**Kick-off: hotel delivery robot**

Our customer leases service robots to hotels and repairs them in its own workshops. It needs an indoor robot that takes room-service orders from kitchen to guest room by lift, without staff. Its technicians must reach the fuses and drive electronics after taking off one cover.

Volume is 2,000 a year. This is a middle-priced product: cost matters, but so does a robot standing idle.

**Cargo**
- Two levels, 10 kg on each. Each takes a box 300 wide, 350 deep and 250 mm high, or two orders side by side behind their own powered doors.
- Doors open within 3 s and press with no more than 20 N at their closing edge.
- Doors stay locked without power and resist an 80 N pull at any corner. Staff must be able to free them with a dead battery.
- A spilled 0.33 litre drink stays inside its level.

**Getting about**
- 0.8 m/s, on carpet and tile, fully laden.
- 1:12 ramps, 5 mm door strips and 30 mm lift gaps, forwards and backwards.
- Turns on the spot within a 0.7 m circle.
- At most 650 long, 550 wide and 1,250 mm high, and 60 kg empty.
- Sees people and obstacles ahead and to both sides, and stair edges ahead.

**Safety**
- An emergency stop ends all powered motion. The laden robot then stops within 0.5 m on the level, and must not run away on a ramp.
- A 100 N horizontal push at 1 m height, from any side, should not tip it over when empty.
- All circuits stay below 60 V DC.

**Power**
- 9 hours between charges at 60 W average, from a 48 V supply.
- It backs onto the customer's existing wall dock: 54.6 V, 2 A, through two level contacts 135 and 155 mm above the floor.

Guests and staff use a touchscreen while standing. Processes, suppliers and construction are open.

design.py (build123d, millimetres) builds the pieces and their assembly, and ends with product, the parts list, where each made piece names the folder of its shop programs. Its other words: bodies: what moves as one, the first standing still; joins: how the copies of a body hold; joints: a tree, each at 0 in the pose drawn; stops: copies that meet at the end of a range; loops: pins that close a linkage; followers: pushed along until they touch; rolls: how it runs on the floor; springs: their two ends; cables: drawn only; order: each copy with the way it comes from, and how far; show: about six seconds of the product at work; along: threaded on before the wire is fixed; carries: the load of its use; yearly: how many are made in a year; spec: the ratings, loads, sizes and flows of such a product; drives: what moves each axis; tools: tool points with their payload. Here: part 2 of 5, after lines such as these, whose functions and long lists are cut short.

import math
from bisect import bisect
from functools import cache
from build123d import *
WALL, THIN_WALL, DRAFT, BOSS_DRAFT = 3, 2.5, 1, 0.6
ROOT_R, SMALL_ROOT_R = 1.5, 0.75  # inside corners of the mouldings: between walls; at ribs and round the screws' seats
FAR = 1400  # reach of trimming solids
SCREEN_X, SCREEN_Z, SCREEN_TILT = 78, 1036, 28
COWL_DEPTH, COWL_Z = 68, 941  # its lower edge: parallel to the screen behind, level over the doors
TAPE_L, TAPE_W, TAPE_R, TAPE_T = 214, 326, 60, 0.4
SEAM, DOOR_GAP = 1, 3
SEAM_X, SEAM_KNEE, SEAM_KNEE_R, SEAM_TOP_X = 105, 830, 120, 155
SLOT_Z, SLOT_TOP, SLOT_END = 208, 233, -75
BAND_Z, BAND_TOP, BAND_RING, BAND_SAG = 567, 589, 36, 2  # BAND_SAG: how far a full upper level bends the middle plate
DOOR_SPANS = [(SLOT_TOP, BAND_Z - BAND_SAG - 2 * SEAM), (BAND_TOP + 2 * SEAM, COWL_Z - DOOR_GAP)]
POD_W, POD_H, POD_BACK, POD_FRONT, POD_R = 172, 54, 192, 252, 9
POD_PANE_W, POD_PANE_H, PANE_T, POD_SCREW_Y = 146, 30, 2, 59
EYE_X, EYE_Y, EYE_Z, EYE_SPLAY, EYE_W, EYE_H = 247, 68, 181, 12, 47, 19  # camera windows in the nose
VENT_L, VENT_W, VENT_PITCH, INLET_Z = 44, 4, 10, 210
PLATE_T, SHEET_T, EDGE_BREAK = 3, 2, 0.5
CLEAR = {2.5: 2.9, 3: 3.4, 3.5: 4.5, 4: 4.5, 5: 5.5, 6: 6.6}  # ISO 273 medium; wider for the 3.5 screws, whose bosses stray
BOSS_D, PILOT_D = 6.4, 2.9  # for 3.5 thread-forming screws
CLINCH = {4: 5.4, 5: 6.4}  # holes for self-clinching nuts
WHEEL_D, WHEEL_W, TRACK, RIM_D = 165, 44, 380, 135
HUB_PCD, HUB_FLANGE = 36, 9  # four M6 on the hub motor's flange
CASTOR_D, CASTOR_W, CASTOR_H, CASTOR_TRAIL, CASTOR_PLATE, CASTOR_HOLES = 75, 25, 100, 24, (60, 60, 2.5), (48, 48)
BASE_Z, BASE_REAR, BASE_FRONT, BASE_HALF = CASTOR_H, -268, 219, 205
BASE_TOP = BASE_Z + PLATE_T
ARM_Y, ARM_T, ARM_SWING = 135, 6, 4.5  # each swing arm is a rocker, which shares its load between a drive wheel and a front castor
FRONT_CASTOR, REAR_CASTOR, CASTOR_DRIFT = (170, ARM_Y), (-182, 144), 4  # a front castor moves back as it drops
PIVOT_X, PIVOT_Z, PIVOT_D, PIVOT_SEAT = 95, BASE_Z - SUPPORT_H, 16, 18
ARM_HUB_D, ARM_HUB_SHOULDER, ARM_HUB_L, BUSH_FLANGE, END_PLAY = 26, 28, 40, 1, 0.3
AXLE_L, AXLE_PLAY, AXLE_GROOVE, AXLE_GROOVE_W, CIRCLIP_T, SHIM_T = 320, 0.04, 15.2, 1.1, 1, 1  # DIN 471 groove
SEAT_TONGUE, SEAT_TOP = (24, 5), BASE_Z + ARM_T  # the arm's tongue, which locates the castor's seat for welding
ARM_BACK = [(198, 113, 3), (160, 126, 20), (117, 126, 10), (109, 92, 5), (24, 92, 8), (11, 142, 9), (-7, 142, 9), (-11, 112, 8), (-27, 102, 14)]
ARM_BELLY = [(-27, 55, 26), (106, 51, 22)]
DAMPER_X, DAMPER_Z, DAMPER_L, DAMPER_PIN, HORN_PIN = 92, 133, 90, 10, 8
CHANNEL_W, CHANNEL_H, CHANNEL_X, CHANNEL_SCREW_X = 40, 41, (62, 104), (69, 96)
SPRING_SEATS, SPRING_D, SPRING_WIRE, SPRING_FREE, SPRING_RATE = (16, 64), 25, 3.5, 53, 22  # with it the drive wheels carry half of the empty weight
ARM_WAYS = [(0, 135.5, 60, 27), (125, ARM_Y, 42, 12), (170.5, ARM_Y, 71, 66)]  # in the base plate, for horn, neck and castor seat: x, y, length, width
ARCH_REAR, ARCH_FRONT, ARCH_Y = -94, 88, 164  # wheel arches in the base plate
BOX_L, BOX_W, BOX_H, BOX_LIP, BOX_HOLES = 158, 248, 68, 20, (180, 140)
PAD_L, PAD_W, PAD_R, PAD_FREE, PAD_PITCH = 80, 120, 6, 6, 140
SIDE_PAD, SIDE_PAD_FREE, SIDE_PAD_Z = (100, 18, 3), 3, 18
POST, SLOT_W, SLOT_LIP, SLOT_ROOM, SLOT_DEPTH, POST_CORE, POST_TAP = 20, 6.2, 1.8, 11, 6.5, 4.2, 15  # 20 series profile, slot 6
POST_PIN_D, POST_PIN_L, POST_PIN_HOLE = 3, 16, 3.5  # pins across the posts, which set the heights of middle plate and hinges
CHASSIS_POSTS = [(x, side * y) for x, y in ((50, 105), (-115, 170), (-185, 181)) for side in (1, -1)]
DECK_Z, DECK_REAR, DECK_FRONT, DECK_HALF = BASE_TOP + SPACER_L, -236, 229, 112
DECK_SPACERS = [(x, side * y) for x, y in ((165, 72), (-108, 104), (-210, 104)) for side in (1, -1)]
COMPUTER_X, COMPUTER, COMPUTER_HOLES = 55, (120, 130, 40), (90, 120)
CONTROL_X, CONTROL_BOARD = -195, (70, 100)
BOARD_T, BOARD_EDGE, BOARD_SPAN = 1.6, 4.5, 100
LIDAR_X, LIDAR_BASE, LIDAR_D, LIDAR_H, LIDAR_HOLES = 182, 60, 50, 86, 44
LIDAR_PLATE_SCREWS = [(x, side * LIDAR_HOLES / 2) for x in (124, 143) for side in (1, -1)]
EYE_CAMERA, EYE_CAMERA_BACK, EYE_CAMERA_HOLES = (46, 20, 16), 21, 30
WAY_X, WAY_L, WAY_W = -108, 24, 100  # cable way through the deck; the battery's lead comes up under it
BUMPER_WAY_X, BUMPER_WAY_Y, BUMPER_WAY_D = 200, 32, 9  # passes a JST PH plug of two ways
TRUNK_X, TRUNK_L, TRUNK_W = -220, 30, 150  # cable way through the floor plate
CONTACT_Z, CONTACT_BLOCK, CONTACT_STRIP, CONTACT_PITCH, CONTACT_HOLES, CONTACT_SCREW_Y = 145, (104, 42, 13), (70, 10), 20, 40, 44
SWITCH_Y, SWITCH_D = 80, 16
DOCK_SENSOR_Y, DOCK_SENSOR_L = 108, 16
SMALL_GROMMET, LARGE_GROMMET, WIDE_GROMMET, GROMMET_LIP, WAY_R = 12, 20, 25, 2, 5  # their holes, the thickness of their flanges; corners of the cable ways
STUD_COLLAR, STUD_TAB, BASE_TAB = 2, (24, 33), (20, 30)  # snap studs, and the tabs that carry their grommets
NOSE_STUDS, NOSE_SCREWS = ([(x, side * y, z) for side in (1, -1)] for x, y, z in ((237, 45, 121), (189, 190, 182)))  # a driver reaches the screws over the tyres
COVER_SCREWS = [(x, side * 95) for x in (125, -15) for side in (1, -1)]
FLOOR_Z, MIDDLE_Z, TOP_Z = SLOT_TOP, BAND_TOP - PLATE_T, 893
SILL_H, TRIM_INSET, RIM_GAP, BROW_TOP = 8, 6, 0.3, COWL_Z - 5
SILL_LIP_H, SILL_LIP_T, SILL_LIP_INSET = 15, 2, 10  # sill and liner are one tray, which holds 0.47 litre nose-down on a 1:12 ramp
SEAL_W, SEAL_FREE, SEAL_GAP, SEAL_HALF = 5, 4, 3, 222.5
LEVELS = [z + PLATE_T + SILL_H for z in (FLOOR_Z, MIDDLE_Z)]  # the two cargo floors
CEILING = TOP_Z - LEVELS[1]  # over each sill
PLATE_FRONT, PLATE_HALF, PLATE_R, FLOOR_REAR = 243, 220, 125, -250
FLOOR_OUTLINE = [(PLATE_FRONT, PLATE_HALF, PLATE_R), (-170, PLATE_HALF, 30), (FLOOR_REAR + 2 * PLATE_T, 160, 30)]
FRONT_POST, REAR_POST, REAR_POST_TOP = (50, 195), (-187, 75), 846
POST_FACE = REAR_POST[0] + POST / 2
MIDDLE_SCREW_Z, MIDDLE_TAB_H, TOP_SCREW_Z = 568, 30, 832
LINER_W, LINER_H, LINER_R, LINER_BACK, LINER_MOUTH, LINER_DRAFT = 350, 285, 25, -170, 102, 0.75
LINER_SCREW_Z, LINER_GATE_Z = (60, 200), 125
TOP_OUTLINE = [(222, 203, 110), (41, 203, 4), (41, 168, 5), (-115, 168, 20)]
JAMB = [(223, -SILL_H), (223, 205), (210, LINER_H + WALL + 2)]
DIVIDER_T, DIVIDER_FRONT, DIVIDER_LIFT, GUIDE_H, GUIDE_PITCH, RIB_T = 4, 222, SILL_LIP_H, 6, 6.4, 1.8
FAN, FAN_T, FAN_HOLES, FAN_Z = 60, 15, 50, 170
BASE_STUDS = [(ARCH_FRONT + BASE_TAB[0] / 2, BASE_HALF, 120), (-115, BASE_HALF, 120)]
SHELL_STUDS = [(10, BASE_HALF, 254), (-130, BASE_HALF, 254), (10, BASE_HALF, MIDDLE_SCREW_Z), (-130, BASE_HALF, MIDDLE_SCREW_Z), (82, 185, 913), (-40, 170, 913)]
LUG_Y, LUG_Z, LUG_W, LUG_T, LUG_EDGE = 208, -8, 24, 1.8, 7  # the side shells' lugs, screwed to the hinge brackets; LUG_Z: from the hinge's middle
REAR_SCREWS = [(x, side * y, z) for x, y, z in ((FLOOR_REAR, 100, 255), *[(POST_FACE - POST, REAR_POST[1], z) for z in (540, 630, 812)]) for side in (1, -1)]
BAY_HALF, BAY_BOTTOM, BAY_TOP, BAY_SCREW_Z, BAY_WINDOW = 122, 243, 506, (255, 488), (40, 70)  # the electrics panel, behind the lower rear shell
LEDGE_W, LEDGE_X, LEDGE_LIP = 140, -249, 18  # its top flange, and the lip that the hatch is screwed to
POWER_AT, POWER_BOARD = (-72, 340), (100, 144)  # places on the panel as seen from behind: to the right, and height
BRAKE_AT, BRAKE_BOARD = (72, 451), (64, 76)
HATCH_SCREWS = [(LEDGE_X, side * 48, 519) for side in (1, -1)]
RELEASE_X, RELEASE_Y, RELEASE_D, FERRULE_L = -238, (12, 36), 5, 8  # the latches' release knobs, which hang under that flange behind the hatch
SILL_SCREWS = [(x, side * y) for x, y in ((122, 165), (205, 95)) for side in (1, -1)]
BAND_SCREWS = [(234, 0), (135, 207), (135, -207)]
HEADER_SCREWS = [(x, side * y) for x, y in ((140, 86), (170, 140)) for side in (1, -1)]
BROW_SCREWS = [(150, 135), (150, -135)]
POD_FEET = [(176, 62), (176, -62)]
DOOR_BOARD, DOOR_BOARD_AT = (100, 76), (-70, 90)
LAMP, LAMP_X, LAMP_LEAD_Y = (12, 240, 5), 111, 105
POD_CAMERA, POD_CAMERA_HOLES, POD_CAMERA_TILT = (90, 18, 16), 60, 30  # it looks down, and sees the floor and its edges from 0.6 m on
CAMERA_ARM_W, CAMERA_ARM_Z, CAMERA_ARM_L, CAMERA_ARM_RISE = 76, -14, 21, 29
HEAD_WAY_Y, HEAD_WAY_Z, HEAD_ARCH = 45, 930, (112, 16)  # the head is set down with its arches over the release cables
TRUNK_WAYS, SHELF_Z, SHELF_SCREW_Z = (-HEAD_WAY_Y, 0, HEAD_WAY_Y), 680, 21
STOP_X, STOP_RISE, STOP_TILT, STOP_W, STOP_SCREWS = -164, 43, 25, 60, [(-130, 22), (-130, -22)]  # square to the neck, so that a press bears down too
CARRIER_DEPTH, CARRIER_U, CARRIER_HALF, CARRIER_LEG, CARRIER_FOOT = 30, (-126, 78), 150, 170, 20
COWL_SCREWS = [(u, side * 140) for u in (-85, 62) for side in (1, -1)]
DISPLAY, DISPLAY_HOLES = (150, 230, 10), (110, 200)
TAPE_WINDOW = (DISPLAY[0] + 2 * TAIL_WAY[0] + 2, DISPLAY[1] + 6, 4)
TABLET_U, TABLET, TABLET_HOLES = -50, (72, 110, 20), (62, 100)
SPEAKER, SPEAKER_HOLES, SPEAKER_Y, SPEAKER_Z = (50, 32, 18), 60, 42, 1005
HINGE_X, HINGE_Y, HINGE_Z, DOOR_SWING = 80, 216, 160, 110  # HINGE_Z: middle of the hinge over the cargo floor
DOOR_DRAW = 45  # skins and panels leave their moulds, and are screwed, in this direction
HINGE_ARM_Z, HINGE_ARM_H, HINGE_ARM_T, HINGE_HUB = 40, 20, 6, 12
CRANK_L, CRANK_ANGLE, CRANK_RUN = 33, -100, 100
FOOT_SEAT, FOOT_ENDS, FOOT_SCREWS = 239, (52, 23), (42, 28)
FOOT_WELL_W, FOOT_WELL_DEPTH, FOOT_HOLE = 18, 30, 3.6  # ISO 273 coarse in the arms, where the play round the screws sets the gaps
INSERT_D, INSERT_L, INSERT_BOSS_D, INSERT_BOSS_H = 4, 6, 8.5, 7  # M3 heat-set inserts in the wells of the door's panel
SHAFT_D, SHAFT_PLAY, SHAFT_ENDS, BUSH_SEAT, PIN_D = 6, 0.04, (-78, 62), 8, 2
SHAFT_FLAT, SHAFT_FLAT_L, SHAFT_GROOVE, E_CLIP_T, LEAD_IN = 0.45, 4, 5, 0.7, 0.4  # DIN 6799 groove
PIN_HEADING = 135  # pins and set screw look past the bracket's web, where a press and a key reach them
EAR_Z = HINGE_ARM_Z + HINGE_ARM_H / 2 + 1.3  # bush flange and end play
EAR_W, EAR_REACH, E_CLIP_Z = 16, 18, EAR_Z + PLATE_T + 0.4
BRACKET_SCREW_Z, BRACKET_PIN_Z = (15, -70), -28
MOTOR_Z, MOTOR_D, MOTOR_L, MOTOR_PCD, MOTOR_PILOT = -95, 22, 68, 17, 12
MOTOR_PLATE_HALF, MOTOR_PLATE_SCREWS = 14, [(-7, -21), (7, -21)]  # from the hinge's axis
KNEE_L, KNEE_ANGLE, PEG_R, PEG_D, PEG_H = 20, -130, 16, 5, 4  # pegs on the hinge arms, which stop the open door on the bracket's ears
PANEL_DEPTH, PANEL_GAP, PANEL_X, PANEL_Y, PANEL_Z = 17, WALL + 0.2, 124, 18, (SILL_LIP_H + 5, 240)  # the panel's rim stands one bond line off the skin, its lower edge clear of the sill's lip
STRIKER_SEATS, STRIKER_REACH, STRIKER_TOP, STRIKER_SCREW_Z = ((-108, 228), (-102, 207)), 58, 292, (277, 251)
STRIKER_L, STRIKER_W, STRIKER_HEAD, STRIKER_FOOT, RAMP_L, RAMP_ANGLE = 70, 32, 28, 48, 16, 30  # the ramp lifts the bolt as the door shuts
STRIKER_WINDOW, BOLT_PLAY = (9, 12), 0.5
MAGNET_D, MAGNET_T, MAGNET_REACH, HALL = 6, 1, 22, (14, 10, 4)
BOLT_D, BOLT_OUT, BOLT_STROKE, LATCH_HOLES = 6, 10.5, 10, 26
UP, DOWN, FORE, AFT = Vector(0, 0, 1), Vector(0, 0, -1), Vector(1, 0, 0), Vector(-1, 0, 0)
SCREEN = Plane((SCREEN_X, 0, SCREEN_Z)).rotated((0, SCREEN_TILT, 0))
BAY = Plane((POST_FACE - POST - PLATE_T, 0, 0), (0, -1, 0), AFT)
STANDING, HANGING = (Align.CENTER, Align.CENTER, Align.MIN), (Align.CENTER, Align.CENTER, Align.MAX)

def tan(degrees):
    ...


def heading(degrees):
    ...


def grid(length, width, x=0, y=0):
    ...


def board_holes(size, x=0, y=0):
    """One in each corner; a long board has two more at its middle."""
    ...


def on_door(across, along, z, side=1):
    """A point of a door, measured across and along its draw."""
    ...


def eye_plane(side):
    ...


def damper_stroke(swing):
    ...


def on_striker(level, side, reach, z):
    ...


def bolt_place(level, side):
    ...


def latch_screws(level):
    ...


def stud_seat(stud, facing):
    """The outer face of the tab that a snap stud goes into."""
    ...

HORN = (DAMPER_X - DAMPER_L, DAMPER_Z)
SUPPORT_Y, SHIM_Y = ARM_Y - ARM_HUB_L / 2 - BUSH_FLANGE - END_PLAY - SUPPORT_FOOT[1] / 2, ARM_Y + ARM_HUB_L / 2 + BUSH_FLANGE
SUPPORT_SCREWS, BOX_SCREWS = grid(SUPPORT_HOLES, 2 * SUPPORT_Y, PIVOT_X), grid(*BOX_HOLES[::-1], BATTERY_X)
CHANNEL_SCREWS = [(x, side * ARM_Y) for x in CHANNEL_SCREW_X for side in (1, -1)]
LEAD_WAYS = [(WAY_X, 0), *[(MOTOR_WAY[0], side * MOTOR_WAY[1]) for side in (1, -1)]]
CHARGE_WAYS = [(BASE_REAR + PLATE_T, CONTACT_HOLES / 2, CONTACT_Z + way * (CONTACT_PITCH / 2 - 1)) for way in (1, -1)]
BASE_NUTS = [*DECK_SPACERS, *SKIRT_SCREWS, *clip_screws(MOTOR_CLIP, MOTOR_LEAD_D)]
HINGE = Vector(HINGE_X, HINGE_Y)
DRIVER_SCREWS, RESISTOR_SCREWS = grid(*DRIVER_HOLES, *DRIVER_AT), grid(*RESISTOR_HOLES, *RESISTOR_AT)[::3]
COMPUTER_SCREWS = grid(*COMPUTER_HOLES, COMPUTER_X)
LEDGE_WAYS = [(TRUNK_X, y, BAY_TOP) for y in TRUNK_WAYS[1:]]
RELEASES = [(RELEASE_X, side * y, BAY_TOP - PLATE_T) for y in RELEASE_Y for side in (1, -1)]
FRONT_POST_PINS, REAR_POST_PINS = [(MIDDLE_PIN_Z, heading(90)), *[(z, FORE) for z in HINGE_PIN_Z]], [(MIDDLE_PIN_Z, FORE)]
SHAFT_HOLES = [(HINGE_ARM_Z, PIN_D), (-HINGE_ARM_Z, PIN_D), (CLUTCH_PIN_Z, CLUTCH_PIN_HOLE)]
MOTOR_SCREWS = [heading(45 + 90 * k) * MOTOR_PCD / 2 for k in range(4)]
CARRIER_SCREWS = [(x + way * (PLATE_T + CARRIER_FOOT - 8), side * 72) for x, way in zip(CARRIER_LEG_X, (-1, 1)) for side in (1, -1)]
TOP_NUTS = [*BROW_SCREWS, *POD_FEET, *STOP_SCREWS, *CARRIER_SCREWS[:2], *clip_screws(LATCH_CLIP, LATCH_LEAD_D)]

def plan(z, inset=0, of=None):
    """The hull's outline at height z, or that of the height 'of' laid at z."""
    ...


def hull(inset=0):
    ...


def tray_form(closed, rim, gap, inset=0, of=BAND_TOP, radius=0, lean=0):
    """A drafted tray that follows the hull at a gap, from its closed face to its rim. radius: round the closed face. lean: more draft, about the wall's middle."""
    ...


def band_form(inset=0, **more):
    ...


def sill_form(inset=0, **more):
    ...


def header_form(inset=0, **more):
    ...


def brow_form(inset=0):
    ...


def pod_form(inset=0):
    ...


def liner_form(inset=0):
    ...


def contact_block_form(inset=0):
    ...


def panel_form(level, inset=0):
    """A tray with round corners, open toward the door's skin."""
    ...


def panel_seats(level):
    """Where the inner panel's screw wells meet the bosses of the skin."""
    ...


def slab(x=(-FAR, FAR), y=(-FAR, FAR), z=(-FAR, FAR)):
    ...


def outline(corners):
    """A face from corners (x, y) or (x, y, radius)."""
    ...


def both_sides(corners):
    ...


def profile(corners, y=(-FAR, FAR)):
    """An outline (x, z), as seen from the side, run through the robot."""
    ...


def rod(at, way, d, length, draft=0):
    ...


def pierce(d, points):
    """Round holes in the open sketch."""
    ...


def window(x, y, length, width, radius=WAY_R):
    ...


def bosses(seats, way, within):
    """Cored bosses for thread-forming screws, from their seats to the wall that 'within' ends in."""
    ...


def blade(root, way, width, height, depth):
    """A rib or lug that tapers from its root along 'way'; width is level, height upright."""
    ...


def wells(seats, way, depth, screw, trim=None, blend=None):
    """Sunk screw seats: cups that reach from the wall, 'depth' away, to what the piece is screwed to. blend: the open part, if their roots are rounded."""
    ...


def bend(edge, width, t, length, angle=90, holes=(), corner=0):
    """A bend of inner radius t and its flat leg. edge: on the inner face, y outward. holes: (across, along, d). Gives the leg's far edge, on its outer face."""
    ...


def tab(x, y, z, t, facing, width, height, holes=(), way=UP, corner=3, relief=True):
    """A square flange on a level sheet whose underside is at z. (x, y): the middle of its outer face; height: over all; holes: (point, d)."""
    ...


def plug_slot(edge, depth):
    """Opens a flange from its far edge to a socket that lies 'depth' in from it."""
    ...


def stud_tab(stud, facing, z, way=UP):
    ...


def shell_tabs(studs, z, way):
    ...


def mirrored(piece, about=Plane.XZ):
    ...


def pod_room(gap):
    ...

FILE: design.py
def make_glass_tape():
    with BuildPart() as tape:
        with BuildSketch():
            RectangleRounded(TAPE_L, TAPE_W, TAPE_R)
            window(0, 0, *TAPE_WINDOW)
        extrude(amount=TAPE_T)
    return tape.part


def make_sensor_pod():
    depth = POD_FRONT - POD_BACK
    with BuildPart() as pod:
        add(pod_form())
        add(pod_form(WALL), mode=Mode.SUBTRACT)
        wells([(side * POD_SCREW_Y, 0, 0) for side in (1, -1)], UP, depth, 4)
        with BuildSketch(Plane.XY.offset(depth)):
            SlotOverall(POD_PANE_W + 0.6, POD_PANE_H + 0.6)
        extrude(amount=-PANE_T / 2, mode=Mode.SUBTRACT)
        with BuildSketch(Plane.XY.offset(depth)):
            RectangleRounded(86, 20, 4)
        extrude(amount=-WALL, mode=Mode.SUBTRACT)
    return pod.part


def pane(width, height):
    with BuildPart() as part:
        with BuildSketch():
            SlotOverall(width, height)
        extrude(amount=PANE_T)
    return part.part


def make_pod_window():
    return pane(POD_PANE_W, POD_PANE_H)


def make_camera_window():
    return pane(EYE_W, EYE_H)


def make_band():
    with BuildPart() as band:
        add(band_form() & slab(x=(SEAM_X, FAR)))
        add(band_form(WALL, radius=ROOT_R), mode=Mode.SUBTRACT)
        extrude(Face(plan(BAND_Z, BAND_RING)), WALL, UP, mode=Mode.SUBTRACT)
        wells([(x, y, MIDDLE_Z) for x, y in BAND_SCREWS], DOWN, MIDDLE_Z - BAND_Z, 4, blend=band)
    return band.part


# ================================================================ doors
def door_room(level):
    """The part of the hull that a left door covers."""
    edge = SEAM_X + DOOR_GAP / 2
    low, high = DOOR_SPANS[level]
    back = [(SEAM_TOP_X + DOOR_GAP / 2, high, 6), (edge, SEAM_KNEE, SEAM_KNEE_R)] if level else [(edge, high)]
    return profile([(edge, low), (FAR, low), (FAR, high), *back], (DOOR_GAP / 2, FAR))


def foot_seats(level):
    return [on_door(s, FOOT_SEAT, LEVELS[level] + HINGE_Z + way * HINGE_ARM_Z) for s in FOOT_SCREWS for way in (1, -1)]


def foot_wells(level, inset=0):
    """One oblong cup over each hinge arm's foot, for both of its screws."""
    draw, width = heading(DOOR_DRAW), FOOT_WELL_W - 2 * inset
    with BuildPart(mode=Mode.PRIVATE) as cup:
        with BuildSketch():
            SlotCenterToCenter(FOOT_SCREWS[0] - FOOT_SCREWS[1], width)
        extrude(amount=FOOT_WELL_DEPTH, taper=-DRAFT)
        if inset:
            fillet(cup.edges().group_by(Axis.Z)[0], SMALL_ROOT_R)
    return [Plane(on_door(sum(FOOT_SCREWS) / 2, FOOT_SEAT + inset, LEVELS[level] + HINGE_Z + way * HINGE_ARM_Z), UP.cross(draw), draw) * cup.part for way in (1, -1)]


@cache
def door_skin(level):
    strikers = [on_striker(level, 1, 0, z) for z in STRIKER_SCREW_Z]
    with BuildPart() as door:
        add(hull() & door_room(level))
        add(hull(WALL), mode=Mode.SUBTRACT)
        if level:
            add(pod_room(2 * SEAM), mode=Mode.SUBTRACT)
        bosses(panel_seats(level) + strikers, heading(DOOR_DRAW), hull(WALL / 2))
        web = blade(on_striker(level, 1, -30, sum(STRIKER_SCREW_Z) / 2), -heading(DOOR_DRAW), RIB_T, (strikers[0] - strikers[1]).length - BOSS_D + 2, 29)
        add(web & hull(WALL * 0.7))  # joins the striker's bosses
    return door.part


@cache
def door_panel(level):
    draw, middle = heading(DOOR_DRAW), hull(PANEL_DEPTH - THIN_WALL / 2)
    with BuildPart() as panel:
        add(panel_form(level) & hull(PANEL_GAP))
        add(panel_form(level, THIN_WALL), mode=Mode.SUBTRACT)
        add([cup & middle for cup in foot_wells(level)])
        fillet(panel.edges(Select.NEW), ROOT_R)
        add(foot_wells(level, THIN_WALL), mode=Mode.SUBTRACT)
        add([rod(seat + draw * INSERT_BOSS_H, -draw, INSERT_BOSS_D, INSERT_BOSS_H - THIN_WALL / 2, DRAFT) for seat in foot_seats(level)])
        fillet(panel.edges(Select.NEW), SMALL_ROOT_R)
        add([rod(seat, draw, INSERT_D, INSERT_BOSS_H) for seat in foot_seats(level)], mode=Mode.SUBTRACT)
        wells(panel_seats(level), -draw, 20, 3.5, lambda cup: cup - middle)
    return panel.part


def make_lower_left_door():
    return door_skin(0)


def make_lower_right_door():
    return mirrored(door_skin(0))


def make_upper_left_door():
    return door_skin(1)


def make_upper_right_door():
    return mirrored(door_skin(1))


def make_lower_left_door_panel():
    return door_panel(0)


def make_lower_right_door_panel():
    return mirrored(door_panel(0))


def make_upper_left_door_panel():
    return door_panel(1)


def make_upper_right_door_panel():
    return mirrored(door_panel(1))


def hinge_arm_casting():
    """The crank reaches round the edge of the side shell when the door is open."""
    knee, elbow = heading(KNEE_ANGLE) * KNEE_L, heading(CRANK_ANGLE) * CRANK_L
    foot = [on_door(s, FOOT_SEAT - HINGE_ARM_T / 2, 0) - HINGE for s in FOOT_ENDS]
    with BuildPart() as arm:
        with BuildSketch() as shape:
            with BuildLine():
                FilletPolyline((0, 0), knee, elbow, (CRANK_RUN - HINGE_X, elbow.Y), *foot, radius=HINGE_ARM_T)
                offset(amount=HINGE_ARM_T / 2)
            make_face()
            Circle(HINGE_HUB / 2)
            fillet([v for v in shape.vertices() if Vector(v).length < HINGE_HUB and Vector(v).dot(heading(KNEE_ANGLE)) > 1], 2)
        extrude(amount=HINGE_ARM_H / 2, dir=UP, taper=1.5 * DRAFT)
        add(rod(heading(KNEE_ANGLE) * PEG_R + UP * HINGE_ARM_H / 2, UP, PEG_D, PEG_H, -1.5 * DRAFT))
        add(rod((0, 0, 0), UP, SHAFT_D - 1.4, HINGE_ARM_H / 2, 2.5 * DRAFT), mode=Mode.SUBTRACT)
        mirror(about=Plane.XY)
    return arm.part


def make_hinge_arm():
    with BuildPart() as arm:
        add(hinge_arm_casting())
        with Locations(*[Plane(way * HINGE_ARM_H / 2, z_dir=way) for way in (UP, DOWN)]):
            CounterSinkHole(SHAFT_D / 2, SHAFT_D / 2 + LEAD_IN, HINGE_ARM_H / 2, 90)
        add(rod(heading(PIN_HEADING) * HINGE_HUB, -heading(PIN_HEADING), PIN_D, 2 * HINGE_HUB), mode=Mode.SUBTRACT)
        add([rod(on_door(s, FOOT_SEAT + 1, 0) - HINGE, -heading(DOOR_DRAW), FOOT_HOLE, HINGE_ARM_T + 2) for s in FOOT_SCREWS], mode=Mode.SUBTRACT)
    return arm.part


def make_door_shaft():
    """It hangs on its clip, and is turned by its flat, while the pins go in."""
    r = (SHAFT_D - SHAFT_PLAY) / 2
    with BuildPart() as shaft:
        with Locations((0, 0, SHAFT_ENDS[0])):
            Cylinder(r, SHAFT_ENDS[1] - SHAFT_ENDS[0], align=STANDING)
        chamfer(shaft.edges().filter_by(GeomType.CIRCLE), 0.5)
        with BuildSketch(Plane.XY.offset(E_CLIP_Z)):
            Circle(SHAFT_D)
            Circle(SHAFT_GROOVE / 2, mode=Mode.SUBTRACT)
        extrude(amount=E_CLIP_T + 0.05, mode=Mode.SUBTRACT)
        add(slab(x=(r - SHAFT_FLAT, FAR), z=(SHAFT_ENDS[1] - SHAFT_FLAT_L, FAR)), mode=Mode.SUBTRACT)
        add([rod((-SHAFT_D, 0, z), FORE, d, 2 * SHAFT_D) for z, d in SHAFT_HOLES], mode=Mode.SUBTRACT)
    return shaft.part


def peg_way():
    """The notch in an ear, seen from above: the stop peg swings into it, and meets its straight side when the door is open."""
    out, on = heading(KNEE_ANGLE + DOOR_SWING), heading(KNEE_ANGLE + DOOR_SWING + 90)
    corner = HINGE + out * (PEG_R - PEG_D / 2 - 1) + on * PEG_D / 2
    return outline([(corner.X, corner.Y, 2), *[tuple(corner + p * PEG_R)[:2] for p in (out, out - on, -on)]])


def make_left_hinge_bracket():
    """Lies on its web: x is the robot's y, y its height over the hinge's middle, z stands off the post."""
    inner, outer, face = FRONT_POST[1] - 9, HINGE_Y + EAR_W / 2, FRONT_POST[0] + POST / 2
    axis, top, bottom = HINGE_X - face, EAR_Z - PLATE_T, MOTOR_Z + 3 * PLATE_T
    foot = outer - EAR_W - PLATE_T
    from_above = Plane((0, -EAR_Z - 2 * PLATE_T, -face), UP, (0, 1, 0))
    with BuildPart() as bracket:
        with BuildSketch():
            add(outline([(inner, top, 3), (outer, top), (outer, -top), (foot, -top), (foot, bottom), (inner, bottom)]))
            pierce(CLEAR[5], [(FRONT_POST[1], z) for z in BRACKET_SCREW_Z])
            pierce(POST_PIN_HOLE, [(FRONT_POST[1], BRACKET_PIN_Z)])
            pierce(3, [(LUG_Y, LUG_Z)])
        extrude(amount=PLATE_T)
        for way in (1, -1):
            tab(HINGE_Y, way * (EAR_Z + PLATE_T), 0, PLATE_T, way * 90, EAR_W, axis + EAR_REACH, [((HINGE_Y, 0, axis), BUSH_SEAT)])
        add(Solid.extrude(from_above * peg_way(), (0, 2 * (EAR_Z + 2 * PLATE_T), 0)), mode=Mode.SUBTRACT)
        tab((inner + foot) / 2, MOTOR_Z + PLATE_T, 0, PLATE_T, -90, foot - inner, axis + MOTOR_PLATE_HALF, [((HINGE_Y + y, 0, axis + x), 3) for x, y in MOTOR_PLATE_SCREWS], relief=False)
    return bracket.part


def make_motor_plate():
    """The motor is screwed to it on the bench; the clutch centres both before the plate's two screws are tightened."""
    inner, outer, half = MOTOR_PLATE_SCREWS[0][1] - 6, MOTOR_D / 2, MOTOR_PLATE_HALF
    with BuildPart() as plate:
        with BuildSketch():
            add(outline([(-half, inner, 5), (half, inner, 5), (half, outer, half - 1), (-half, outer, half - 1)]))
            pierce(MOTOR_PILOT + 0.2, CENTRE)
            pierce(CLEAR[2.5], MOTOR_SCREWS)
            pierce(CLEAR[3] + 0.4, MOTOR_PLATE_SCREWS)
        extrude(amount=PLATE_T)
    return plate.part


def make_right_hinge_bracket():
    return mirrored(make_left_hinge_bracket(), Plane.YZ)


def make_striker():
    with BuildPart() as striker:
        with BuildSketch():
            add(outline(both_sides([(-2 * PLATE_T, STRIKER_W / 2), (-MAGNET_REACH, STRIKER_W / 2), (-STRIKER_REACH, STRIKER_HEAD / 2), (-STRIKER_L, STRIKER_HEAD / 2)])))
            window(STRIKER_WINDOW[0] / 2 - STRIKER_REACH - BOLT_D / 2 - BOLT_PLAY, 0, *STRIKER_WINDOW, 2)
        extrude(amount=PLATE_T)
        bend(Plane((-STRIKER_L, 0, 0), AFT.cross(DOWN), DOWN), STRIKER_HEAD, PLATE_T, RAMP_L, RAMP_ANGLE, corner=3)
        tab(0, 0, 0, PLATE_T, 0, STRIKER_W, STRIKER_FOOT, [((0, 0, z - STRIKER_TOP + PLATE_T), CLEAR[3.5]) for z in STRIKER_SCREW_Z], DOWN, relief=False)
    return striker.part


# ================================================================ cargo space
def make_cargo_liner():
    back = LINER_BACK + WALL
    fan_screws = grid(FAN_HOLES, FAN_HOLES, 0, FAN_Z)
    post_screws = [(side * REAR_POST[1], z) for z in LINER_SCREW_Z for side in (1, -1)]
    with BuildPart() as liner:
        add(liner_form())
        with BuildSketch(Plane.YZ.offset(LINER_MOUTH)):  # jambs
            add(outline([*JAMB, *[(-y, z) for y, z in JAMB[::-1]]]))
        extrude(amount=-WALL)
        fillet(liner.edges(Select.NEW).group_by(Axis.X)[0], ROOT_R)
        with BuildSketch(Plane.YZ.offset(LINER_MOUTH)):  # notches for the hinge arms, and to slide over the nuts
            with Locations(*grid(2 * JAMB[0][0], 2 * HINGE_ARM_Z, 0, HINGE_Z)):
                RectangleRounded(2 * (JAMB[0][0] - LINER_W / 2 - WALL - 0.5), HINGE_ARM_H + 4, 2)
            with Locations(*[(y, -SILL_H) for _, y in BAND_SCREWS + HEADER_SCREWS]):
                RectangleRounded(14, 7, 2)
            with Locations((0, -SILL_H)), GridLocations(COMPUTER_HOLES[1], 0, 2, 1):
                RectangleRounded(20, 7, 2)
            with Locations((0, HINGE_Z + LUG_Z)), GridLocations(2 * LUG_Y, 0, 2, 1):  # the way to the side shells' screws
                Circle(5)
        extrude(amount=-WALL - ROOT_R, mode=Mode.SUBTRACT)
        add(liner_form(WALL), mode=Mode.SUBTRACT)
        with BuildSketch(Plane.YZ.offset(back)), Locations((0, LINER_H / 2)), GridLocations(GUIDE_PITCH, 0, 2, 1):  # ribs that guide the divider
            SlotOverall(LINER_H - 40, RIB_T, rotation=90)
        extrude(amount=GUIDE_H, taper=DRAFT)
        fillet(liner.edges(Select.LAST).group_by(Axis.X)[0], SMALL_ROOT_R)
        for spots, d in ((post_screws, 11), (fan_screws, BOSS_D), ([(0, LINER_GATE_Z)], 5)):
            add([rod((POST_FACE, y, z), FORE, d, LINER_BACK - POST_FACE + 1, DRAFT) for y, z in spots])
            fillet(liner.edges(Select.NEW), SMALL_ROOT_R)
        collar = (POST_FACE, 0, FAN_Z)  # seals on the fan's frame, so that it draws from the cargo space
        add(rod(collar, FORE, FAN, LINER_BACK - POST_FACE + 1, DRAFT) - rod(collar, FORE, FAN - 2 * RIB_T, LINER_BACK - POST_FACE + 1, -DRAFT))
        fillet(liner.edges(Select.NEW), SMALL_ROOT_R)
        with BuildSketch(Plane.YZ.offset(POST_FACE)):
            with Locations(*post_screws):
                Circle(3)
            with Locations(*fan_screws):
                Circle(PILOT_D / 2)
            with Locations((0, FAN_Z)), GridLocations(27, 8, 2, 5):
                SlotOverall(15, VENT_W)
        extrude(amount=back - POST_FACE, mode=Mode.SUBTRACT)
    return liner.part


def make_divider():
    back = LINER_BACK + WALL + 1
    rise = (LINER_MOUTH + WALL - back) * tan(LINER_DRAFT)
    top = LINER_H - DIVIDER_LIFT - 1
    with BuildPart() as divider:
        with BuildSketch():
            add(outline([(back, rise, 12), (LINER_MOUTH + WALL, 0), (DIVIDER_FRONT, 0, 1), (DIVIDER_FRONT, top, 8), (LINER_MOUTH + WALL, top), (back, top - rise, 12)]))
            window(DIVIDER_FRONT - 25, LINER_H / 2, 20, 70, 9)  # finger grip
        extrude(amount=DIVIDER_T)
    return divider.part


def make_sill():
    ahead, top = slab(x=(LINER_MOUTH + SEAL_GAP, FAR)), SILL_H + SILL_LIP_H
    lip = tray_form(top, SILL_H - 1, SILL_LIP_INSET) - tray_form(SILL_H - 2, top + 1, SILL_LIP_INSET + SILL_LIP_T)
    with BuildPart() as sill:
        add(sill_form() & ahead)
        add(lip & ahead)
        add(sill_form(WALL), mode=Mode.SUBTRACT)
        wells([(x, y, 0) for x, y in SILL_SCREWS], UP, SILL_H, 4)
        with BuildSketch(Plane.XY.offset(SILL_H - WALL)), Locations((LINER_MOUTH + 57, 0)), GridLocations(0, 50, 1, 6):
            SlotOverall(100, RIB_T)
        extrude(amount=WALL - SILL_H, taper=DRAFT)
        with BuildSketch(Plane.XY.offset(SILL_H)), Locations((LINER_MOUTH + 65, 0)), GridLocations(0, GUIDE_PITCH, 1, 2):  # ribs that guide the divider
            SlotOverall(100, RIB_T)
        extrude(amount=GUIDE_H, taper=DRAFT)
        with BuildSketch(Plane.XY.offset(SILL_H)), Locations((DIVIDER_FRONT + RIB_T, 0)):  # the divider is lifted over this stop
            SlotOverall(14, RIB_T, rotation=90)
        extrude(amount=DIVIDER_LIFT, taper=DRAFT)
    return sill.part


def make_header():
    z = LEVELS[0] + CEILING
    with BuildPart() as header:
        add(header_form() & slab(x=(LINER_MOUTH + SEAM, FAR)))
        add(header_form(WALL), mode=Mode.SUBTRACT)
        wells([(x, y, MIDDLE_Z) for x, y in HEADER_SCREWS], DOWN, MIDDLE_Z - z, 4, blend=header)
        add([*[rod(bolt_place(0, side), UP, BOLT_D + 1, WALL) for side in (1, -1)], *[rod((x, y, z), UP, CLEAR[3], WALL) for x, y in latch_screws(0)],
             rod((LAMP_X, LAMP_LEAD_Y, z), UP, 7, WALL)], mode=Mode.SUBTRACT)
    return header.part


def pod_notch():
    with BuildPart() as notch:
        with BuildSketch(Plane.YZ), Locations((0, COWL_Z)):
            Trapezoid(POD_W + 10, POD_H + 3, 86, rotation=180)
        extrude(amount=FAR)
    return notch.part


def make_brow():
    z = TOP_Z + PLATE_T
    with BuildPart() as brow:
        add(brow_form() & slab(x=(LINER_MOUTH + SEAM, FAR)))
        add([brow_form(WALL), pod_notch()], mode=Mode.SUBTRACT)
        wells([(x, y, z) for x, y in BROW_SCREWS], UP, BROW_TOP - z, 4, blend=brow)
    return brow.part

# ================================================================ frame
def make_base_plate():
    corner_x, corner_y = NOSE_SCREWS[0][0] - 2 * PLATE_T, NOSE_SCREWS[0][1] - 13
    edge = BASE_REAR + 2 * PLATE_T
    with BuildPart() as plate:
        with BuildSketch(Plane.XY.offset(BASE_Z)):
            add(outline(both_sides([(stud_seat(NOSE_STUDS[0], 0).X - 2 * PLATE_T, 66), (BASE_FRONT, 74), (BASE_FRONT, corner_y, 10), (corner_x, corner_y),
                                    (corner_x, BASE_HALF - 2), (ARCH_FRONT, BASE_HALF - 2), (ARCH_FRONT, ARCH_Y),
                                    (ARCH_REAR, ARCH_Y), (ARCH_REAR, BASE_HALF - 2, 3), (-195, BASE_HALF - 2, 30), (edge, 135, 15)])))
            for x, y, length, width in both_sides(ARM_WAYS):
                window(x, y, length, width)
            pierce(CLEAR[6], [p for castor in both_sides([REAR_CASTOR]) for p in grid(*CASTOR_HOLES, *castor)])
            pierce(CLEAR[5], CHASSIS_POSTS)
            pierce(CLINCH[5], [*BOX_SCREWS, *SUPPORT_SCREWS, *CHANNEL_SCREWS])
            pierce(CLINCH[4], BASE_NUTS)
            pierce(WIDE_GROMMET, LEAD_WAYS)  # their grommets pass the plugs of battery and motors
            pierce(SMALL_GROMMET, [(BUMPER_WAY_X, BUMPER_WAY_Y)])
        extrude(amount=PLATE_T)
        for side, stud in zip((1, -1), NOSE_STUDS):
            stud_tab(stud, 0, BASE_Z)
            for x, y, z in BASE_STUDS:
                seat = stud_seat((x, side * y, z), side * 90)
                tab(seat.X, seat.Y, BASE_Z, PLATE_T, side * 90, *BASE_TAB, [(seat, SMALL_GROMMET)], corner=BASE_TAB[0] / 2 - 0.2)
            tab((ARCH_FRONT + ARCH_REAR) / 2, side * ARCH_Y, BASE_Z, PLATE_T, side * 90, ARCH_FRONT - ARCH_REAR - 2 * PLATE_T, 22)
        for x, y, z in NOSE_SCREWS:
            tab(x, y, BASE_Z, PLATE_T, 0, 20, z + 8 - BASE_Z, [((x, y, z), CLEAR[3.5])])
        panel = [((0, side * y, CONTACT_Z), d) for side in (1, -1) for y, d in ((SWITCH_Y, SWITCH_D + 0.2), (DOCK_SENSOR_Y, SWITCH_D + 0.2), (CONTACT_SCREW_Y, CLEAR[3.5]))]
        tab(BASE_REAR, 0, BASE_Z, PLATE_T, 180, 2 * (DOCK_SENSOR_Y + 12), 70, panel + [(p, SMALL_GROMMET) for p in CHARGE_WAYS])
    return plate.part


def make_suspension_bracket():
    length, middle = CHANNEL_X[1] - CHANNEL_X[0], sum(CHANNEL_X) / 2
    with BuildPart() as bracket:
        with BuildSketch():
            with Locations((middle, 0)):
                Rectangle(length, CHANNEL_W - 4 * PLATE_T)
            pierce(CLEAR[5], [(x, 0) for x in CHANNEL_SCREW_X])
        extrude(amount=PLATE_T)
        for side in (1, -1):
            tab(middle, side * CHANNEL_W / 2, 0, PLATE_T, side * 90, length, CHANNEL_H, [((DAMPER_X, 0, DAMPER_Z - BASE_TOP), DAMPER_PIN)], corner=10, relief=False)
    return bracket.part


def make_swing_arm():
    """Lies flat: x as on the robot, y its height over the floor. Its neck rises through the base plate, and runs on as a rib over the castor's seat."""
    axle, pivot = (0, WHEEL_D / 2), (PIVOT_X, PIVOT_Z)
    heel, (rear, front), low = FRONT_CASTOR[0] - CASTOR_PLATE[0] / 2 - 0.2, (FRONT_CASTOR[0] + way * SEAT_TONGUE[0] / 2 for way in (-1, 1)), SEAT_TOP - SEAT_TONGUE[1]
    on_seat = [(heel, BASE_Z), (heel, SEAT_TOP), (rear, SEAT_TOP), (rear, low, 1), (front, low, 1), (front, SEAT_TOP), (ARM_BACK[0][0], SEAT_TOP)]
    with BuildPart() as arm:
        with BuildSketch():
            add(outline([*ARM_BACK, *ARM_BELLY, *on_seat]))
            pierce(16, [axle])
            pierce(CLEAR[6], [Vector(axle) + heading(45 + 90 * k) * HUB_PCD / 2 for k in range(4)])
            pierce(ARM_HUB_D + 0.2, [pivot])
            pierce(HORN_PIN, [HORN])
        extrude(amount=ARM_T)
    return arm.part


def make_castor_seat():
    with BuildPart() as seat:
        with BuildSketch():
            RectangleRounded(*CASTOR_PLATE[:2], 6)
            Rectangle(SEAT_TONGUE[0] + 0.3, ARM_T + 0.3, mode=Mode.SUBTRACT)
            pierce(CLEAR[6], grid(*CASTOR_HOLES))
        extrude(amount=ARM_T)
    return seat.part


def make_pivot_axle():
    with BuildPart() as axle:
        Cylinder((PIVOT_D - AXLE_PLAY) / 2, AXLE_L / 2, align=STANDING)
        chamfer(axle.edges().sort_by(Axis.Z)[-1], 0.5)
        with BuildSketch(Plane.XY.offset(SHIM_Y + SHIM_T)):
            Circle(PIVOT_D)
            Circle(AXLE_GROOVE / 2, mode=Mode.SUBTRACT)
        extrude(amount=AXLE_GROOVE_W, mode=Mode.SUBTRACT)
        mirror(about=Plane.XY)
    return axle.part


def make_arm_hub():
    with BuildPart() as hub:
        Cylinder(ARM_HUB_D / 2, ARM_HUB_L, align=STANDING)
        Cylinder(ARM_HUB_SHOULDER / 2, (ARM_HUB_L - ARM_T) / 2, align=STANDING)
        Hole(PIVOT_SEAT / 2)
        ends = hub.edges().filter_by(GeomType.CIRCLE).group_by(Axis.Z)
        chamfer(ends[0] + ends[-1], 0.4)
    return hub.part


def make_battery_box():
    length, width = BOX_L - 4 * SHEET_T, BOX_W - 4 * SHEET_T
    with BuildPart() as box:
        Box(length, width, SHEET_T, align=STANDING)
        for way in (1, -1):
            top = tab(way * BOX_L / 2, 0, 0, SHEET_T, 90 - way * 90, width - 2 * SHEET_T, BOX_H - 2 * SHEET_T, corner=0)
            bend(top, width - 2 * SHEET_T, SHEET_T, BOX_LIP - SHEET_T, holes=[(y, x - BOX_L / 2 - SHEET_T, CLEAR[6]) for x, y in grid(*BOX_HOLES) if x > 0])
            tab(0, way * BOX_W / 2, 0, SHEET_T, way * 90, length - 40, 30)
    return box.part


def foam_pad(size, free):
    """Drawn free; the battery squeezes it by a third."""
    with BuildPart() as pad:
        with BuildSketch():
            RectangleRounded(*size)
        extrude(amount=free)
    return pad.part


def make_battery_pad():
    return foam_pad((PAD_L, PAD_W, PAD_R), PAD_FREE)


def make_battery_side_pad():
    return foam_pad(SIDE_PAD, SIDE_PAD_FREE)


def post_section():
    half, floor = POST / 2, POST / 2 - SLOT_DEPTH
    side = [(half, SLOT_W / 2), (half - SLOT_LIP, SLOT_W / 2), (half - SLOT_LIP, SLOT_ROOM / 2), (SLOT_ROOM / 2 + 1, SLOT_ROOM / 2), (floor, floor - 1)]
    quarter = [*[(x, -y) for x, y in side], *side[::-1], (half, half - 1), (half - 1, half)]
    return [tuple(Vector(p).rotate(Axis.Z, 90 * k))[:2] for k in range(4) for p in quarter]


def post(length, pins=()):
    """pins: the height over the floor and the direction of each cross hole."""
    with BuildPart() as part:
        with BuildSketch():
            add(outline(post_section()))
            Circle(POST_CORE / 2, mode=Mode.SUBTRACT)
        extrude(amount=length)
        with Locations((0, 0, 0), (0, 0, length)):
            Cylinder(5 / 2, 2 * POST_TAP, mode=Mode.SUBTRACT)
        for z, way in pins:
            add(rod(UP * (z - FLOOR_Z - PLATE_T) - way * POST / 2, way, POST_PIN_D, POST), mode=Mode.SUBTRACT)
    return part.part


def make_chassis_post():
    return post(FLOOR_Z - BASE_TOP)


def make_front_post():
    return post(TOP_Z - FLOOR_Z - PLATE_T, FRONT_POST_PINS)


def make_rear_post():
    return post(REAR_POST_TOP - FLOOR_Z - PLATE_T, REAR_POST_PINS)


def make_deck():
    notch = LIDAR_BASE / 2 + 1
    with BuildPart() as deck:
        with BuildSketch(Plane.XY.offset(DECK_Z)):
            add(outline(both_sides([(LIDAR_X - notch, notch, WAY_R), (DECK_FRONT, notch), (DECK_FRONT, 36), (DECK_FRONT - 16, DECK_HALF, 6), (DECK_REAR, DECK_HALF, 6)])))
            for x, y in CHASSIS_POSTS[:2]:
                window(x, math.copysign(DECK_HALF, y), POST + 6, 2 * POST, 3)
            window(WAY_X, 0, WAY_L, WAY_W)
            pierce(CLEAR[4], DECK_SPACERS)
            pierce(CLINCH[4], [*COVER_SCREWS, *COMPUTER_SCREWS])
            pierce(3, [*LIDAR_PLATE_SCREWS, *board_holes(CONTROL_BOARD, CONTROL_X)])
        extrude(amount=PLATE_T)
        for side in (1, -1):
            seat = eye_plane(side).offset(-EYE_CAMERA_BACK)
            holes = [(seat.origin + seat.x_dir * way * EYE_CAMERA_HOLES / 2, CLEAR[3]) for way in (1, -1)]
            top = tab(seat.origin.X, seat.origin.Y, DECK_Z, PLATE_T, side * EYE_SPLAY, EYE_CAMERA[0], EYE_Z + EYE_CAMERA[1] / 2 - DECK_Z, holes)
            plug_slot(top, EYE_CAMERA[1] / 2)
    return deck.part


def make_lidar_plate():
    """Hangs under the deck, so that the lidar drops out of the slot cover and leaves through the nose."""
    with BuildPart() as plate:
        with BuildSketch():
            add(outline(both_sides([(LIDAR_X + LIDAR_BASE / 2, LIDAR_BASE / 2, 8), (LIDAR_PLATE_SCREWS[0][0] - 8, LIDAR_BASE / 2, 8)])))
            pierce(CLEAR[3], [*LIDAR_PLATE_SCREWS, *grid(LIDAR_HOLES, LIDAR_HOLES, LIDAR_X)])
        extrude(amount=PLATE_T)
    return plate.part


def floor_plate_as_bent():
    with BuildPart() as plate:
        with BuildSketch(Plane.XY.offset(FLOOR_Z)):
            add(outline(both_sides(FLOOR_OUTLINE)))
            pierce(CLEAR[5], [*CHASSIS_POSTS, *both_sides([FRONT_POST, REAR_POST])])
            pierce(CLINCH[4], SILL_SCREWS)
            pierce(SMALL_GROMMET, COMPUTER_SCREWS)  # a driver's way to them
            window(TRUNK_X, 0, TRUNK_L, TRUNK_W)
        extrude(amount=PLATE_T)
        shell_tabs(SHELL_STUDS[:2], FLOOR_Z, UP)
        for x, y, z in REAR_SCREWS[:2]:
            tab(x, y, FLOOR_Z, PLATE_T, 180, STUD_TAB[0], 32, [((x, y, z), CLINCH[5])])
    return plate.part


def floor_rim():
    """The floor plate's lower edge along both flanks and round the front."""
    face = Pos(0, 0, FLOOR_Z) * outline(both_sides(FLOOR_OUTLINE))
    return Wire(face.edges().filter_by_position(Axis.X, SLOT_END, FAR))


def make_floor_plate():
    """Its rim roofs the lidar slot, where a hand reaches it, so that edge is broken."""
    rim = floor_rim()
    with BuildPart() as plate:
        add(floor_plate_as_bent())
        chamfer([edge for edge in plate.edges() if rim.distance_to(edge @ 0.5) < 0.1 and edge.center().X > SLOT_END], EDGE_BREAK)
    return plate.part


def make_middle_plate():
    x, y = FRONT_POST[0], FRONT_POST[1] - POST / 2
    with BuildPart() as plate:
        with BuildSketch(Plane.XY.offset(MIDDLE_Z)):
            add(outline(both_sides([(PLATE_FRONT, PLATE_HALF, PLATE_R), (LINER_MOUTH - 6, PLATE_HALF, 3), (LINER_MOUTH - 6, y - 2, 3), (x - 15, y - 2),
                                    (x - 15, BASE_HALF - 2), (POST_FACE + 2 * PLATE_T, BASE_HALF - 2, 20)])))
            pierce(CLINCH[4], [*SILL_SCREWS, *BAND_SCREWS, *HEADER_SCREWS])
            pierce(3, both_sides(board_holes(DOOR_BOARD, *DOOR_BOARD_AT)))
        extrude(amount=PLATE_T)
        shell_tabs(SHELL_STUDS[2:4], MIDDLE_Z, DOWN)
        for side in (1, -1):
            tab(x, side * y, MIDDLE_Z, PLATE_T, side * 90, 24, MIDDLE_TAB_H, [((x, side * y, MIDDLE_SCREW_Z), CLEAR[5])], DOWN)
        tab(POST_FACE, 0, MIDDLE_Z, PLATE_T, 180, 300, MIDDLE_TAB_H, [((0, side * REAR_POST[1], MIDDLE_SCREW_Z), CLEAR[5]) for side in (1, -1)], DOWN)
    return plate.part


def make_top_plate():
    with BuildPart() as plate:
        with BuildSketch(Plane.XY.offset(TOP_Z)):
            add(outline(both_sides([*TOP_OUTLINE, (POST_FACE + 2 * PLATE_T, 115, 10)])))
            pierce(CLEAR[5], both_sides([FRONT_POST]))
            pierce(CLEAR[5], CARRIER_SCREWS[2:])
            pierce(CLEAR[3], latch_screws(1))
            pierce(BOLT_D + 1, [bolt_place(1, 1), bolt_place(1, -1), (LAMP_X, -LAMP_LEAD_Y)])
            pierce(CLINCH[4], TOP_NUTS)
        extrude(amount=PLATE_T)
        shell_tabs(SHELL_STUDS[4:], TOP_Z, UP)
        tab(POST_FACE, 0, TOP_Z, PLATE_T, 180, 2 * REAR_POST[1] + POST, TOP_Z + PLATE_T - TOP_SCREW_Z + 10, [((0, side * REAR_POST[1], TOP_SCREW_Z), CLEAR[5]) for side in (1, -1)], DOWN)
    return plate.part


def make_head_carrier():
    """Built in the screen's plane; its two legs stand upright on the top plate."""
    under = -CARRIER_DEPTH - PLATE_T
    with BuildPart() as carrier:
        with BuildSketch(Plane.XY.offset(under)):
            rear, front = CARRIER_U
            add(outline(both_sides([(front, CARRIER_LEG / 2), (front - 6, CARRIER_LEG / 2), (front - 6, CARRIER_HALF, 6), (-95, CARRIER_HALF, 6), (rear + 6, CARRIER_LEG / 2), (rear, CARRIER_LEG / 2)])))
            pierce(CLEAR[3.5], COWL_SCREWS)
            pierce(CLEAR[3], grid(*DISPLAY_HOLES))
            pierce(3, grid(*TABLET_HOLES, TABLET_U))
            window(25, 0, 50, 130)
        extrude(amount=PLATE_T)
        for u, way in zip(CARRIER_U, (-1, 1)):
            start = SCREEN.from_local_coords((u, 0, under - PLATE_T)).Z
            speakers = [(side * SPEAKER_Y + k * SPEAKER_HOLES / 2, start - SPEAKER_Z, 3) for side in (1, -1) for k in (1, -1)]
            holes = [*[(y, start - HEAD_WAY_Z, LARGE_GROMMET) for y in TRUNK_WAYS], *speakers] if way < 0 else []
            foot = bend(Plane((u, 0, under), (0, way, 0), DOWN), CARRIER_LEG, PLATE_T, start - TOP_Z - 3 * PLATE_T, 90 - way * SCREEN_TILT, holes)
            bend(foot, CARRIER_LEG, PLATE_T, CARRIER_FOOT, holes=[(y, CARRIER_FOOT - 8, CLINCH[4] if way > 0 else CLEAR[5]) for _, y in CARRIER_SCREWS[:2]], corner=3)
        with BuildSketch(Plane(SCREEN.location.inverse() * Plane.YZ.location)), Locations((0, TOP_Z + PLATE_T)):
            RectangleRounded(HEAD_ARCH[0], 2 * HEAD_ARCH[1], WAY_R)
        extrude(amount=FAR, both=True, mode=Mode.SUBTRACT)
    return carrier.part


def make_electrics_panel():
    """Lies on the face that meets the rear posts. It cools the wheel driver and the brake resistor; the lower fan blows through its window."""
    own, shoulder = BAY.offset(-PLATE_T).to_local_coords, BAY_TOP - 3 * PLATE_T
    half = [(BAY_HALF, BAY_BOTTOM, 6), (BAY_HALF, shoulder, 6), (LEDGE_W / 2, shoulder), (LEDGE_W / 2, shoulder + PLATE_T)]
    with BuildPart() as panel:
        with BuildSketch():
            add(outline([*half, *[(-x, *rest) for x, *rest in half[::-1]]]))
            window(0, LEVELS[0] + FAN_Z, *BAY_WINDOW)
            pierce(CLEAR[5], [(side * REAR_POST[1], z) for z in BAY_SCREW_Z for side in (1, -1)])
            pierce(CLINCH[4], DRIVER_SCREWS)
            pierce(3, [*board_holes(POWER_BOARD, *POWER_AT), *board_holes(BRAKE_BOARD[::-1], *BRAKE_AT), *RESISTOR_SCREWS])
        extrude(amount=PLATE_T)
        holes = [(own(Vector(p)), d) for points, d in ((LEDGE_WAYS, WIDE_GROMMET), (RELEASES, RELEASE_D)) for p in points]
        ledge = tab(0, BAY_TOP, 0, PLATE_T, 90, LEDGE_W, BAY.origin.X - LEDGE_X - PLATE_T, holes, corner=0, relief=False)
        bend(ledge, LEDGE_W, PLATE_T, LEDGE_LIP, holes=[(y, z - BAY_TOP - PLATE_T, CLINCH[5]) for _, y, z in HATCH_SCREWS], corner=6)
    return panel.part


def make_cable_shelf():
    """Ties the rear posts together, and holds the power, bus and data trunks apart."""
    face, half = POST_FACE - POST, REAR_POST[1] + POST / 2
    with BuildPart() as shelf:
        with BuildSketch():
            add(outline(both_sides([(face - 2 * PLATE_T, half), (TRUNK_X - 18, half, 12)])))
            pierce(LARGE_GROMMET, [(TRUNK_X, y) for y in TRUNK_WAYS])
        extrude(amount=PLATE_T)
        for side in (1, -1):
            tab(face, side * REAR_POST[1], 0, PLATE_T, 0, POST, SHELF_SCREW_Z + 8, [((0, side * REAR_POST[1], SHELF_SCREW_Z), CLEAR[5])], relief=False)
    return shelf.part


def make_pod_bracket():
    """Lies on its web, whose two ears carry the pod; the arm between them carries the camera. x is the robot's y."""
    floor, half, gap, root = TOP_Z + PLATE_T - COWL_Z, POD_FEET[0][1] + 10, CAMERA_ARM_W / 2 + PLATE_T, CAMERA_ARM_Z - 2 * PLATE_T
    ear = [(half, floor + 2 * PLATE_T), (half, 12, 8), (gap, 12, 8), (gap, root)]
    with BuildPart() as bracket:
        with BuildSketch():
            add(outline([*ear, *[(-x, *rest) for x, *rest in ear[::-1]]]))
            pierce(CLINCH[4], [(POD_SCREW_Y, 0), (-POD_SCREW_Y, 0)])
        extrude(amount=PLATE_T)
        arm = tab(0, CAMERA_ARM_Z, 0, PLATE_T, 90, CAMERA_ARM_W, CAMERA_ARM_L, corner=0)
        plug_slot(bend(arm, CAMERA_ARM_W, PLATE_T, CAMERA_ARM_RISE + 8, 90 - POD_CAMERA_TILT, [(x, CAMERA_ARM_RISE, CLEAR[3]) for x, _ in pair(POD_CAMERA_HOLES)], 3), 8)
        for x, y in POD_FEET:
            tab(y, floor, 0, PLATE_T, -90, 20, 24, [((y, 0, x - POD_BACK + PLATE_T), CLEAR[4])], DOWN)
    return bracket.part


def make_stop_bracket():
    with BuildPart() as bracket:
        with BuildSketch():
            add(outline(both_sides([(STOP_X, STOP_W / 2), (STOP_SCREWS[0][0] + 10, STOP_W / 2, 3)])))
            pierce(CLEAR[4], STOP_SCREWS)
        extrude(amount=PLATE_T)
        bend(Plane((STOP_X, 0, PLATE_T), AFT.cross(UP), UP), STOP_W, PLATE_T, STOP_RISE + 17, 90 + STOP_TILT, [(0, STOP_RISE, 22.3)], 8)  # IEC 60947-5-1 panel hole
    return bracket.part


def make_contact_block():
    height = CONTACT_BLOCK[2]
    with BuildPart() as block:
        add(contact_block_form())
        add(contact_block_form(WALL), mode=Mode.SUBTRACT)
        bosses([(side * CONTACT_SCREW_Y, 0, 0) for side in (1, -1)], UP, slab(z=(0, height - 1)))
        with GridLocations(CONTACT_HOLES, CONTACT_PITCH, 2, 2):
            Hole(CLEAR[3] / 2)
    return block.part


def make_charging_strip():
    with BuildPart() as strip:
        with BuildSketch():
            SlotOverall(*CONTACT_STRIP)
            pierce(3, [(CONTACT_HOLES / 2, 0), (-CONTACT_HOLES / 2, 0)])
        extrude(amount=PLATE_T)
    return strip.part


def circuit_board(size):
    with BuildPart() as board:
        with BuildSketch():
            Rectangle(*size)
            pierce(3.2, board_holes(size))
        extrude(amount=BOARD_T)
    return board.part


def make_power_board():
    return circuit_board(POWER_BOARD)


def make_controller_board():
    return circuit_board(CONTROL_BOARD)


def make_door_board():
    return circuit_board(DOOR_BOARD)


def make_brake_board():
    return circuit_board(BRAKE_BOARD)


# ================================================================ bought units, modelled to their catalogue sizes
def turned(corners):
    """A round part from its half section (radius, z)."""
    return Solid.revolve(Plane.XZ * outline(corners), 360, Axis.Z)


def case(length, width, height, radius=3, z=0):
    return Solid.extrude(Pos(0, 0, z) * outline(both_sides([(length / 2, width / 2, radius), (-length / 2, width / 2, radius)])), UP * height)


def drill(points, d, z, depth):
    add([rod((*tuple(p)[:2], z), UP, d, depth) for p in points], mode=Mode.SUBTRACT)


def threads(points, d, start, end, male=False, pitch=None):
    return [{"male": male, "d": d, "pitch": pitch or PITCH[d], "from": [*tuple(p)[:2], start], "to": [*tuple(p)[:2], end]} for p in points]


def pair(pitch):
    return [(pitch / 2, 0), (-pitch / 2, 0)]


PITCH = {2.5: 0.45, 3: 0.5, 4: 0.7, 5: 0.8, 6: 1, 8: 1.25}
CENTRE = [(0, 0)]
HUB_SCREWS = [heading(45 + 90 * k) * HUB_PCD / 2 for k in range(4)]
RIM_Z = (TRACK - WHEEL_W - ARM_T) / 2 - ARM_Y
PISTON_Z, PISTON_T, EJECTOR_COLLAR = 27, 5, 10


def make_hub_stator():
    with BuildPart() as stator:
        add(turned([(0, 0), (25, 0), (25, HUB_FLANGE), (7.5, HUB_FLANGE), (7.5, RIM_Z + 10), (53, RIM_Z + 10), (53, RIM_Z + 34), (7.5, RIM_Z + 34), (7.5, RIM_Z + 42), (0, RIM_Z + 42)]))
        with Locations((0, 0, RIM_Z + 22)), PolarLocations(46, 27):
            Box(16, 4, 24, mode=Mode.SUBTRACT)
        drill(HUB_SCREWS, 6, 0, HUB_FLANGE)
        drill(CENTRE, 8, 0, 18)
    return stator.part


def make_hub_rotor():
    rim, a, b = RIM_D / 2, RIM_Z, RIM_Z + WHEEL_W
    with BuildPart() as rotor:
        add(turned([(7.55, a), (18, a), (20, a + 3), (rim - 8, a + 3), (rim - 6, a), (rim, a), (rim, b), (rim - 6, b), (rim - 8, b - 3), (20, b - 3), (18, b), (7.55, b),
                    (7.55, b - 9.9), (18, b - 9.9), (18, b - 6), (53.6, b - 6), (53.6, a + 6), (18, a + 6), (18, a + 9.9), (7.55, a + 9.9)]))
    return rotor.part


def make_tyre():
    with BuildPart() as tyre:
        add(turned([(RIM_D / 2, RIM_Z), (WHEEL_D / 2, RIM_Z, 9), (WHEEL_D / 2, RIM_Z + WHEEL_W, 9), (RIM_D / 2, RIM_Z + WHEEL_W)]))
    return tyre.part


def make_damper_body():
    seat = SPRING_SEATS[0]
    low, high = PISTON_Z + damper_stroke(ARM_SWING), PISTON_Z + PISTON_T + damper_stroke(-ARM_SWING)
    with BuildPart() as body:
        add(turned([(0, 4), (6, 4), (6, seat - 3), (14, seat - 3), (14, seat), (8, seat), (8, 48), (3.03, 48), (3.03, high), (6, high), (6, low), (0, low)]))
        Cylinder(8, CHANNEL_W - 2 * PLATE_T - 0.6, rotation=(90, 0, 0))
        Cylinder(DAMPER_PIN / 2 + 0.03, CHANNEL_W, rotation=(90, 0, 0), mode=Mode.SUBTRACT)
    return body.part


def make_damper_rod():
    seat = SPRING_SEATS[1]
    with BuildPart() as piston:
        add(turned([(0, PISTON_Z), (5.97, PISTON_Z), (5.97, PISTON_Z + PISTON_T), (3, PISTON_Z + PISTON_T), (3, seat), (14, seat), (14, seat + 3), (0, seat + 3)]))
        add(profile([(-8, seat + 3), (8, seat + 3), (8, DAMPER_L + 8, 7), (-8, DAMPER_L + 8, 7)], (-8, 8)))
        add(slab(y=(-ARM_T / 2 - 0.5, ARM_T / 2 + 0.5), z=(seat + 7, FAR)), mode=Mode.SUBTRACT)
        add(rod((0, -8, DAMPER_L), (0, 1, 0), HORN_PIN, 16), mode=Mode.SUBTRACT)
    return piston.part


def make_damper_spring():
    with BuildPart() as spring:
        Cylinder(SPRING_D / 2, SPRING_SEATS[1] - SPRING_SEATS[0], align=STANDING)
        Hole(SPRING_D / 2 - SPRING_WIRE)
    return spring.part
